We build lithium-ion battery packs and need a flat busbar that joins eight 21700 cells in parallel at the pack's end and leads their current to a bolted main cable. Our cell holder, welding machine and cable joint are settled.

1. Volume is 100,000 a year. This is a mid-priced part: cost matters, but sound joints come first.
2. It carries 50 A continuously, in still air under a cover. It may lose 1 W and warm itself by 30 K at most.
3. A fault gives 1 kA for up to 5 ms before the pack's fuse clears. The busbar must not open.
4. Positions are X, Y in mm, seen from the cells. Cell centres: (-11.85, -20.5), (11.85, -20.5), (0, 0), (23.7, 0), (-11.85, 20.5), (11.85, 20.5), (0, 41), (23.7, 41).
5. We resistance-weld each cell with two electrodes, pressed from the side away from the cells. Their tips are 1.5 mm across, with centres 4 mm apart in Y and the cell's centre midway. A 12 mm circle round each centre must hold nothing but the metal being welded.
6. Cell ends differ in height by up to 0.2 mm. The joints must take this up without cracking.
7. The cable joint uses three M5 screws with 10 mm washers, at (-34, 8.75), (-34, -8.75) and (-22.5, 0).
8. The holder has a locating peg at (-11.5, 0), 2.4 mm in X by 4.2 mm in Y, with 0.5 mm corner radii.
9. A 0.35 mm² sensing wire arrives from +X between the third and fourth rows. It needs a flat solder land of at least 8 x 6 mm.
10. Room runs from X -44 to 31 and Y -28 to 49. Thickness is 0.6 mm at most, mass 8 g at most.
11. We fit thin insulating rings on the positive can rims. No burr may face them.
12. Parts must still bolt and solder well after a year in dry stock.

# The design

**What the current and the welder ask for**

Fifty amps over eight cells is 6.25 A a cell. The long-term load is heat, and the room is thin: 0.6 mm in all. The cell joints pull the other way. A resistance weld needs metal that heats under the electrodes, while the path to the cable needs metal that hardly heats at all.

**One metal or two**

A single nickel sheet would weld well. I estimate 0.24 W of loss in a 0.3 mm copper conductor of the shape below. In nickel that becomes 0.24 x 0.096 / 0.0172 = 1.3 W, over the limit before the cell joints are counted. At 0.5 mm it falls to 0.8 W, but the sheet alone then weighs over 8 g.

A single copper sheet carries the current easily, but it conducts over five times as well as nickel and draws the welding heat away.

So I use both: a copper collector plate for the long path, and short nickel tabs where the electrodes press.

**Copper between the cells, not round each one**

One layout is a full sheet with a hole over every cell. Even with 12 mm holes and 1 mm rims it needs about 2,600 mm² of copper. At 0.3 mm that is 7 g, or about 8 g with the tabs, which uses up the whole mass limit. It also covers more of the can rims.

The other layout runs copper mainly between the two cells of each row, with one tab reaching out to both. Four identical tabs then serve eight cells. I keep the sides of the arms 6.5 mm from the cell centres beside them, so an arm is 23.7 - 2 x 6.5 = 10.7 mm wide. A short arm carries the first row's tab. A long arm carries the third row's, steps 11.85 mm in +X, and carries the fourth row's. The step is 6 mm wide; it carries 12.5 A in 1.8 mm², or 7 A/mm². Both arms end flush with their outer tabs.

**Getting past the cell at the origin**

The second row's tab sits beyond the cell at (0, 0), which stands between it and the cable. The copper could pass on one side only. The gap between neighbouring 12 mm circles is 11.7 mm, so that route offers 3.5 mm² at the very most for all 50 A. Passing on both sides doubles the section for any chosen width.

I make the body 27 mm wide, with a 15 mm round opening over that cell. Each neck between the opening and an arm's inner corner is 7 mm wide. Together they give 4.2 mm² and average 12 A/mm² at 50 A. The neck toward the long arm works harder, since that arm serves four cells.

**How thick the copper is**

Half-hard ETP copper, 0.3 mm thick, makes a stack of 0.45 mm with the tabs. At 0.5 mm the stack would be 0.65 mm and the mass about 9.5 g, and both fail. At 0.2 mm the copper loss rises to 0.36 W. That would still pass by calculation, but it leaves less margin for the bolted joint and the cells' own heat, which my sum leaves out.

**Fingers that send the pulse into the cell**

Each tab is half-hard Nickel 200, 30.5 x 7.5 x 0.15 mm. A 0.6 mm slot splits each end into two fingers, one for each electrode. Without the slot, much of the pulse would cross the 2.5 mm of nickel between the tips. With it, the path through the nickel runs back round the slot's root, at least 12 mm, so more of the pulse goes through the cell's terminal.

The slot ends 6.5 mm from the cell's centre, level with the straight copper edges. Its root is a 1.3 mm circle, to spread the bending stress. A 1.1 mm eye in the slot marks the cell's centre for the welder.

Thin nickel also takes up uneven cells. Over a cell 0.2 mm further away, a finger lifts off the copper back to the nearest laser welds, 7.8 mm from the cell's centre, and sees 3 x 205,000 x 0.15 x 0.2 / (2 x 7.8²) = 152 MPa. Once welded, its end is held flat and the stress at least doubles, so over the lowest cells a finger may keep a small set. Nickel of 0.3 mm would double these stresses again.

One need is missed, as the fingers as drawn have no fuse link: if one cell shorts inside, the other seven feed it through the busbar without passing the pack's fuse, and it could catch fire. Before release, each cell's pair of fingers must get a link that melts on that current yet holds 125 A for 5 ms. To size it I need the current that seven of these cells drive into a shorted one. Trials of melting, of the 5 ms fault and of bending must then settle its width and length.

**The cable, the peg and the sensing wire**

The body's -X end is a plain tongue with three 5.5 mm holes, the ISO 273 medium clearance for M5. A 2.6 x 4.4 mm window leaves 0.1 mm on each side of the peg.

The sensing lug is 9 x 7 mm and points out from the step. Below it the copper edge follows a 7.5 mm radius about the third row's cell, the same as the round opening's.

**Stamping, and where the burr goes**

At 100,000 plates a year a compound die pays. It cuts the holes, window, opening and outline in one stroke, so all the burr is on one face, and that face goes away from the cells. Corners have radii of 0.4 mm or more. The burr is brushed off, then the plate is hung by its holes and plated with about 5 µm of nickel against tarnish.

The 400,000 tabs come from a small progressive die that leaves their burr on the underside, also away from the cells. The tab is the same end for end, so either end can go first into the fixture.

**Joining nickel to copper**

Resistance welding meets the copper problem again here. A laser from the nickel side melts the thin nickel first and goes on into the copper. Each tab gets eight spots 1.2 mm across, in two rows of four. Every spot lies at least 0.6 mm inside the copper, also beside the round opening. The lap must be clamped flat, because a gap spoils the weld.

**Order of assembly**

1. Lay the plated plate on fixture pins, brushed face down.
2. Lay four tabs on it, burr down, and clamp them flat.
3. Make the 32 laser welds.
4. Check position, flatness and sample peel strength, then pack flat and dry.

The only bought stock is copper and nickel strip. Screws, washers, rings and wire belong to the pack.

**Check against the brief**

1. Volume: suits stamping. Cost: not costed; the dies, strip, plating and laser welding must be priced before release.
2. Loss: met by calculation as drawn, to be checked again with the fuse links. A finger pair has 0.096 x 0.0065 / 1.0 = 0.6 mΩ, so eight lose 8 x 6.25² x 0.0006 = 0.19 W. With the copper, laps and welds I allow 0.6 W, to which the fuse links will add. Rise: 0.6 W / (6.6 W/m²K x 0.0048 m²) = 19 K without the links, to be tested in a pack with them.
3. Fault: beside the slot's root the fingers carry 125 A in 0.93 mm², which warms them about 2 K in 5 ms. Even if one copper neck took the whole 1 kA, its 2.1 mm² would warm only about 6 K. The strip meets this; the welds are to be tested, and so are the fuse links once they are sized.
4. Cell positions: met as drawn. The eyes, 11.85 mm either side of each tab's middle, fall on the eight given centres.
5. Welder's circle: met while the busbar lies square. Copper stays at least 6.5 mm from every centre, against 6 mm. But the play round the peg lets the busbar turn by over 3°, which moves the copper at the fourth row by over 2 mm. Your holder or welding machine must therefore hold its angle too, and I need to know how before release.
6. Height difference: to be tested, for the set described above and for cracks at the fuse links, where the nickel will be narrowest.
7. Screws: met. The two outer washers overhang the tongue's long edges by 0.25 mm.
8. Peg: met.
9. Solder land: met, 9 x 7 mm.
10. Room: met, 67.4 x 69 mm in plan, about 0.46 mm thick with plating. Mass: met, about 6 g.
11. Burr: met, all on the faces away from the cells.
12. Storage: to be tested. Nickel resists tarnish but needs a more active flux than tin.

Some weak spots remain. The copper passes only 0.15 mm from the plane of the terminals, so the insulating rings are essential. The loose part is limp and must travel flat. The far cells see a few millivolts more drop than the near ones, an estimate to be tested. The cell welds are permanent, so a busbar peeled off a pack is scrap.

design.py (build123d, millimetres) builds the pieces and their assembly, and ends with product, the parts list, where each made piece names the folder of its shop programs. Its other words: bodies: what moves as one, the first standing still; joins: how the copies of a body hold; order: each copy with the way it comes from, and how far; part_of: the larger machine; yearly: how many are made in a year; spec: the ratings, loads, sizes and flows of such a product.

FILE: design.py
from math import isclose, radians, tan

from build123d import *

# Eight 21700 cells (21.7 across at most) in four staggered rows; the origin is the cell at the opening
CELL_PITCH = 23.7
ROW_PITCH = 20.5
HALF_PITCH = CELL_PITCH / 2
TAB_PLACES = [(0, -ROW_PITCH), (HALF_PITCH, 0), (0, ROW_PITCH), (HALF_PITCH, 2 * ROW_PITCH)]
FINGER_FREE = 6.5  # from a cell's centre to the copper

# Collector plate
PLATE_T = 0.3
BODY_W = 27
ARM_W = CELL_PITCH - 2 * FINGER_FREE
STEP_W = 6
CORNER_R = 0.8
INSIDE_R = 0.4
TONGUE_X = -40.3
TONGUE_R = 3
BOLT_D = 5.5  # M5 clearance, ISO 273 medium
BOLT_SPAN = 17.5
BOLT_PAIR_X = -34
BOLT_MID_X = -22.5
BOLT_PLACES = [(BOLT_PAIR_X, BOLT_SPAN / 2), (BOLT_PAIR_X, -BOLT_SPAN / 2), (BOLT_MID_X, 0)]
WINDOW_X = -11.5
WINDOW_L = 2.6
WINDOW_W = 4.4
OPENING_D = 15  # room for the electrodes round a cell's terminal
RELIEF_ANGLE = 45
LUG_L = 9
LUG_W = 7
LUG_Y = 25.5

# Cell tab
TAB_T = 0.15
TAB_L = 30.5
TAB_W = 7.5
TAB_R = 2
SLOT_W = 0.6  # sends the welding current through the cell's terminal
SLOT_R = 0.4
ROOT_D = 1.3
ROOT_X = (ARM_W + ROOT_D) / 2  # the slot ends at the copper's edge
EYE_D = 1.1  # over the cell's centre
EYE_BLEND_R = 1
WELD_GRID = (2.3, 5, 4, 2)  # pitch along and across, count along and across
WELD_D = 1.2
WELD_CORE_D = 0.5  # the laser runs round this and leaves a sunken ring
WELD_SINK = 0.04


def plate_corners():
    """The plate's outline as (x, y, radius), anticlockwise from the tongue."""
    arm, body = ARM_W / 2, BODY_W / 2
    left, right = HALF_PITCH - arm, HALF_PITCH + arm
    near = TAB_PLACES[0][1] - TAB_W / 2  # both arms end flush under their outer tabs
    far = TAB_PLACES[-1][1] + TAB_W / 2
    relief = OPENING_D / 2  # keeps the copper off the cell beside the lug
    step = ROW_PITCH + relief
    relief_x = HALF_PITCH + relief * tan(radians(RELIEF_ANGLE / 2))
    lug_x = relief_x + (step - LUG_Y) / tan(radians(RELIEF_ANGLE))
    return [
        (TONGUE_X, body, TONGUE_R), (TONGUE_X, -body, TONGUE_R),  # tongue
        (-arm, -body, INSIDE_R), (-arm, near, CORNER_R), (arm, near, CORNER_R), (arm, -body, INSIDE_R),  # short arm
        (right, -body, CORNER_R), (right, body, CORNER_R),  # end of the body
        (arm, body, INSIDE_R), (arm, step, INSIDE_R), (relief_x, step, relief),  # long arm and relief
        (lug_x, LUG_Y, CORNER_R), (right + LUG_L, LUG_Y, CORNER_R),  # sensing lug
        (right + LUG_L, LUG_Y + LUG_W, CORNER_R), (right, LUG_Y + LUG_W, INSIDE_R),
        (right, far, CORNER_R), (left, far, CORNER_R),  # end of the long arm
        (left, step + STEP_W, INSIDE_R), (-arm, step + STEP_W, CORNER_R), (-arm, body, INSIDE_R),  # step
    ]


def make_collector_plate():
    corners = plate_corners()
    with BuildPart() as plate:
        with BuildSketch() as blank:
            Polygon(*[(x, y) for x, y, _ in corners], align=None)
            for x, y, radius in corners:
                fillet(blank.vertices().sort_by_distance((x, y, 0))[0], radius)
        extrude(amount=PLATE_T)
        with Locations(*BOLT_PLACES):
            Hole(BOLT_D / 2)
        Hole(OPENING_D / 2)  # it stays round under the tab
        with BuildSketch(), Locations((WINDOW_X, 0)):
            RectangleRounded(WINDOW_L, WINDOW_W, INSIDE_R)
        extrude(amount=PLATE_T, mode=Mode.SUBTRACT)
    return plate.part


def slot_corners(sketch, x):
    """The corners on the sides of both slots, about x from the tab's middle."""
    return [v for v in sketch.vertices() if isclose(abs(v.Y), SLOT_W / 2) and abs(abs(v.X) - x) < ROOT_D]


def make_cell_tab():
    with BuildPart() as tab:
        with BuildSketch() as blank:
            RectangleRounded(TAB_L, TAB_W, TAB_R)
            with PolarLocations(ROOT_X, 2):
                Rectangle(TAB_L / 2, SLOT_W, align=(Align.MIN, Align.CENTER), mode=Mode.SUBTRACT)
                Circle(ROOT_D / 2, mode=Mode.SUBTRACT)
            with PolarLocations(HALF_PITCH, 2):
                Circle(EYE_D / 2, mode=Mode.SUBTRACT)
            fillet(slot_corners(blank, ROOT_X) + slot_corners(blank, TAB_L / 2), SLOT_R)
            fillet(slot_corners(blank, HALF_PITCH), EYE_BLEND_R)
        extrude(amount=TAB_T)
        # The tab is stamped plain, and gets these marks when it is welded to the plate
        with Locations((0, 0, TAB_T - WELD_SINK / 2)), GridLocations(*WELD_GRID):
            Cone(WELD_D / 2 - WELD_SINK, WELD_D / 2, WELD_SINK, mode=Mode.SUBTRACT)
            Cone(WELD_CORE_D / 2 + WELD_SINK, WELD_CORE_D / 2, WELD_SINK)
    return tab.part


if __name__ == "__main__":
    plate, tab = make_collector_plate(), make_cell_tab()
    assembly = Compound(children=[
        Location((0, 0, 0)) * plate,  # Collector plate-1
        *[Location((x, y, PLATE_T)) * tab for x, y in TAB_PLACES],  # Cell tab
    ])

PLATE = "Collector plate-1"
TABS = [f"Cell tab-{n + 1}" for n in range(len(TAB_PLACES))]
HEIGHT = PLATE_T + TAB_T
product = {
    "name": "Nickel-plated copper busbar for eight 21700 cells",
    "yearly": 100000,
    "part_of": "battery pack",
    "pieces": {
        "Collector plate": {"folder": "collector_plate", "material": "copper ETP", "finish": "nickel"},
        "Cell tab": {"folder": "cell_tab", "material": "nickel alloy 200", "finish": "nickel"},
    },
    "bodies": {"busbar": [PLATE, *TABS]},
    # After plating, each tab is clamped flat on the plate and gets eight laser spot welds from the nickel side
    "joins": [[name, PLATE, "weld"] for name in TABS],
    "order": [{"put": [PLATE]}, {"put": TABS, "from": [0, 0, 1], "travel": 10}],
    "spec": {
        "size": [67.4, 69, HEIGHT], "grams": 6,
        # Thin strip is rated by its heat: at 50 A, 48 cm2 of surface shed the loss at a rise of 10 K in the open, 19 K under a cover
        "volts": 3.6, "amps": 50, "ka": 1, "watts_lost": 0.6,  # estimates for eight cells in parallel behind the pack's fuse
        "mates": [
            *[[PLATE, "lug M5", [x, y, 0], [0, 0, 1]] for x, y in BOLT_PLACES],  # a flat tongue for M5 screws, with no barrel
            *[[name, "weld pad on a 21700 terminal", [x + dx, y, HEIGHT], [0, 0, 1]]
              for name, (x, y) in zip(TABS, TAB_PLACES) for dx in (-HALF_PITCH, HALF_PITCH)],
        ],
    },
}
